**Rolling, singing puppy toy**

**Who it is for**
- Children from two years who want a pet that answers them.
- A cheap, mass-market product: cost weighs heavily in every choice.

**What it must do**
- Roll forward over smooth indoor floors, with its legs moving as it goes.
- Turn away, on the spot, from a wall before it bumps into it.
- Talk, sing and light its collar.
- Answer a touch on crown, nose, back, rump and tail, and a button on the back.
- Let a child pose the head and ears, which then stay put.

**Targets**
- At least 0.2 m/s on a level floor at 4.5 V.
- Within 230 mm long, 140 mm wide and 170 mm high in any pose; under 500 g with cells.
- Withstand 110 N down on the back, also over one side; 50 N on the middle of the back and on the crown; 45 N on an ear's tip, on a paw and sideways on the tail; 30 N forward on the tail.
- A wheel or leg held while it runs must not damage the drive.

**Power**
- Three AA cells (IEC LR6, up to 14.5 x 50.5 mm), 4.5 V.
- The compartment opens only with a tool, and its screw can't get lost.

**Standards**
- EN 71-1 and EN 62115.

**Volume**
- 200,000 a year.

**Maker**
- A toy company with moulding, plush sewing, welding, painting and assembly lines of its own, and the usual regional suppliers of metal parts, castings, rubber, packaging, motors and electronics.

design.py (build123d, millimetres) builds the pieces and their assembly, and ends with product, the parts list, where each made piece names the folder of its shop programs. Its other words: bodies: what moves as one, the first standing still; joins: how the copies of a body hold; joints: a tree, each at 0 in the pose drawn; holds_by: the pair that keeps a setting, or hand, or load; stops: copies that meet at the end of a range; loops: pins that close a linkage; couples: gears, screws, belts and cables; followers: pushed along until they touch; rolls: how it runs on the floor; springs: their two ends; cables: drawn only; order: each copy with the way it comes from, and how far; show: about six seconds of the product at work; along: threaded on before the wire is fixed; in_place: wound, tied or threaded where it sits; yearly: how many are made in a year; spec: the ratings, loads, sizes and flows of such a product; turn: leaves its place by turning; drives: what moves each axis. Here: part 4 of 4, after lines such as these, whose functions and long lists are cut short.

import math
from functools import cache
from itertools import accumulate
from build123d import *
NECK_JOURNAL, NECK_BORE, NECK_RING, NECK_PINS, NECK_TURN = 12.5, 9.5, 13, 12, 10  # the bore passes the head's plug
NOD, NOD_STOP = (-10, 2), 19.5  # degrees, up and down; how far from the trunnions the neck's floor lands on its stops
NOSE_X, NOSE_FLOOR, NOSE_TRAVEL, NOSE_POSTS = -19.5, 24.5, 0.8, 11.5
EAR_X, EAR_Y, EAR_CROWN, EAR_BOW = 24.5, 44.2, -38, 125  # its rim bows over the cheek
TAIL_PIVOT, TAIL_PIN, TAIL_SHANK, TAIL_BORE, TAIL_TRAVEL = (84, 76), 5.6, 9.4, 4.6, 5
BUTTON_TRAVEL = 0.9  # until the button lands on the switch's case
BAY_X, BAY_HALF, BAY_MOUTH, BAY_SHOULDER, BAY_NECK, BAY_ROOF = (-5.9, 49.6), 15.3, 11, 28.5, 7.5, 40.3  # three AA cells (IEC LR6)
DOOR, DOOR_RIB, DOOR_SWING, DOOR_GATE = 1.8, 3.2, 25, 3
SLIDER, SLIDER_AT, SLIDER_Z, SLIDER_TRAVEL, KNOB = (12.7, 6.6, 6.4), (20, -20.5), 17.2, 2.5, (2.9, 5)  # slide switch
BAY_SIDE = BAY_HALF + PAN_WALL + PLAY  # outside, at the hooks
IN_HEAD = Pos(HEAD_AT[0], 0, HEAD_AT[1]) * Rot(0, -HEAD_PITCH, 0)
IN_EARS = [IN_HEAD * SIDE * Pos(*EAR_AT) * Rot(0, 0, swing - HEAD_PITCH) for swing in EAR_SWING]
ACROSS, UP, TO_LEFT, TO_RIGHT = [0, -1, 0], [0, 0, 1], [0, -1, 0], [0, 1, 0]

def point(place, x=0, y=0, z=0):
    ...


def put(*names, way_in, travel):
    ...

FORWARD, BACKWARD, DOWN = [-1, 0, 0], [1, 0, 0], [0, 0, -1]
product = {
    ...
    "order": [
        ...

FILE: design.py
        # The keeper is run on the screw behind the door beforehand, so that the screw stays in the door
        put("Screw keeper-1", way_in=DOWN, travel=15), {**put("Battery door-1", way_in=[0, 0.2, -1], travel=15), "turn": {"at": [0, -BAY_SIDE, BAY_MOUTH + DOOR / 3], "axis": FORWARD, "angle": DOOR_SWING}},
        put("Door screw-1", way_in=DOWN, travel=15),
    ],
    "show": [{"move": {"power switch": SLIDER_TRAVEL}, "seconds": 0.3}, {"move": {"nose": NOSE_TRAVEL, "tail": TAIL_TRAVEL, "back button": BUTTON_TRAVEL}, "light": True, "seconds": 0.5},
             {"move": {"nose": 0, "tail": 0, "back button": 0, "neck": NOD[0], "head": NECK_TURN, "left ear": -20, "right ear": -20}, "seconds": 0.8},
             {"move": {"right wheel": 1440}, "seconds": 3.5, "steady": True}, {"move": {"neck": 0, "head": -NECK_TURN, "left ear": 0, "right ear": 0}, "seconds": 0.9}],
    # Loads: the 110 N of the EN 71-1 compression test on the back, and a small child's hand on panel, crown, tail, ear and paw.
    "spec": {"size": [200, 110, 150], "grams": 380, "volts": 4.5,
             "loads": [{"on": "Body left-1", "newtons": 110, "way": DOWN, "at": [60, -20, 86]}, {"on": "Back panel-1", "newtons": 50, "way": DOWN, "at": [43, 0, 88]},
                       {"on": "Face shell-1", "newtons": 50, "way": DOWN, "at": point(IN_HEAD, 37, 0, 23.5)}, {"on": "Tail left-1", "newtons": 30, "way": FORWARD, "at": [98, -1, 92]},
                       {"on": "Left front leg outer-1", "newtons": 45, "way": BACKWARD, "at": [-48, -47, 20]}, {"on": "Tail left-1", "newtons": 45, "way": TO_RIGHT, "at": [70, -7.5, 110]},
                       {"on": "Ear left-1", "newtons": 45, "way": TO_LEFT, "at": point(IN_EARS[0], 1, -50, EAR_Y + 2)}]},
}
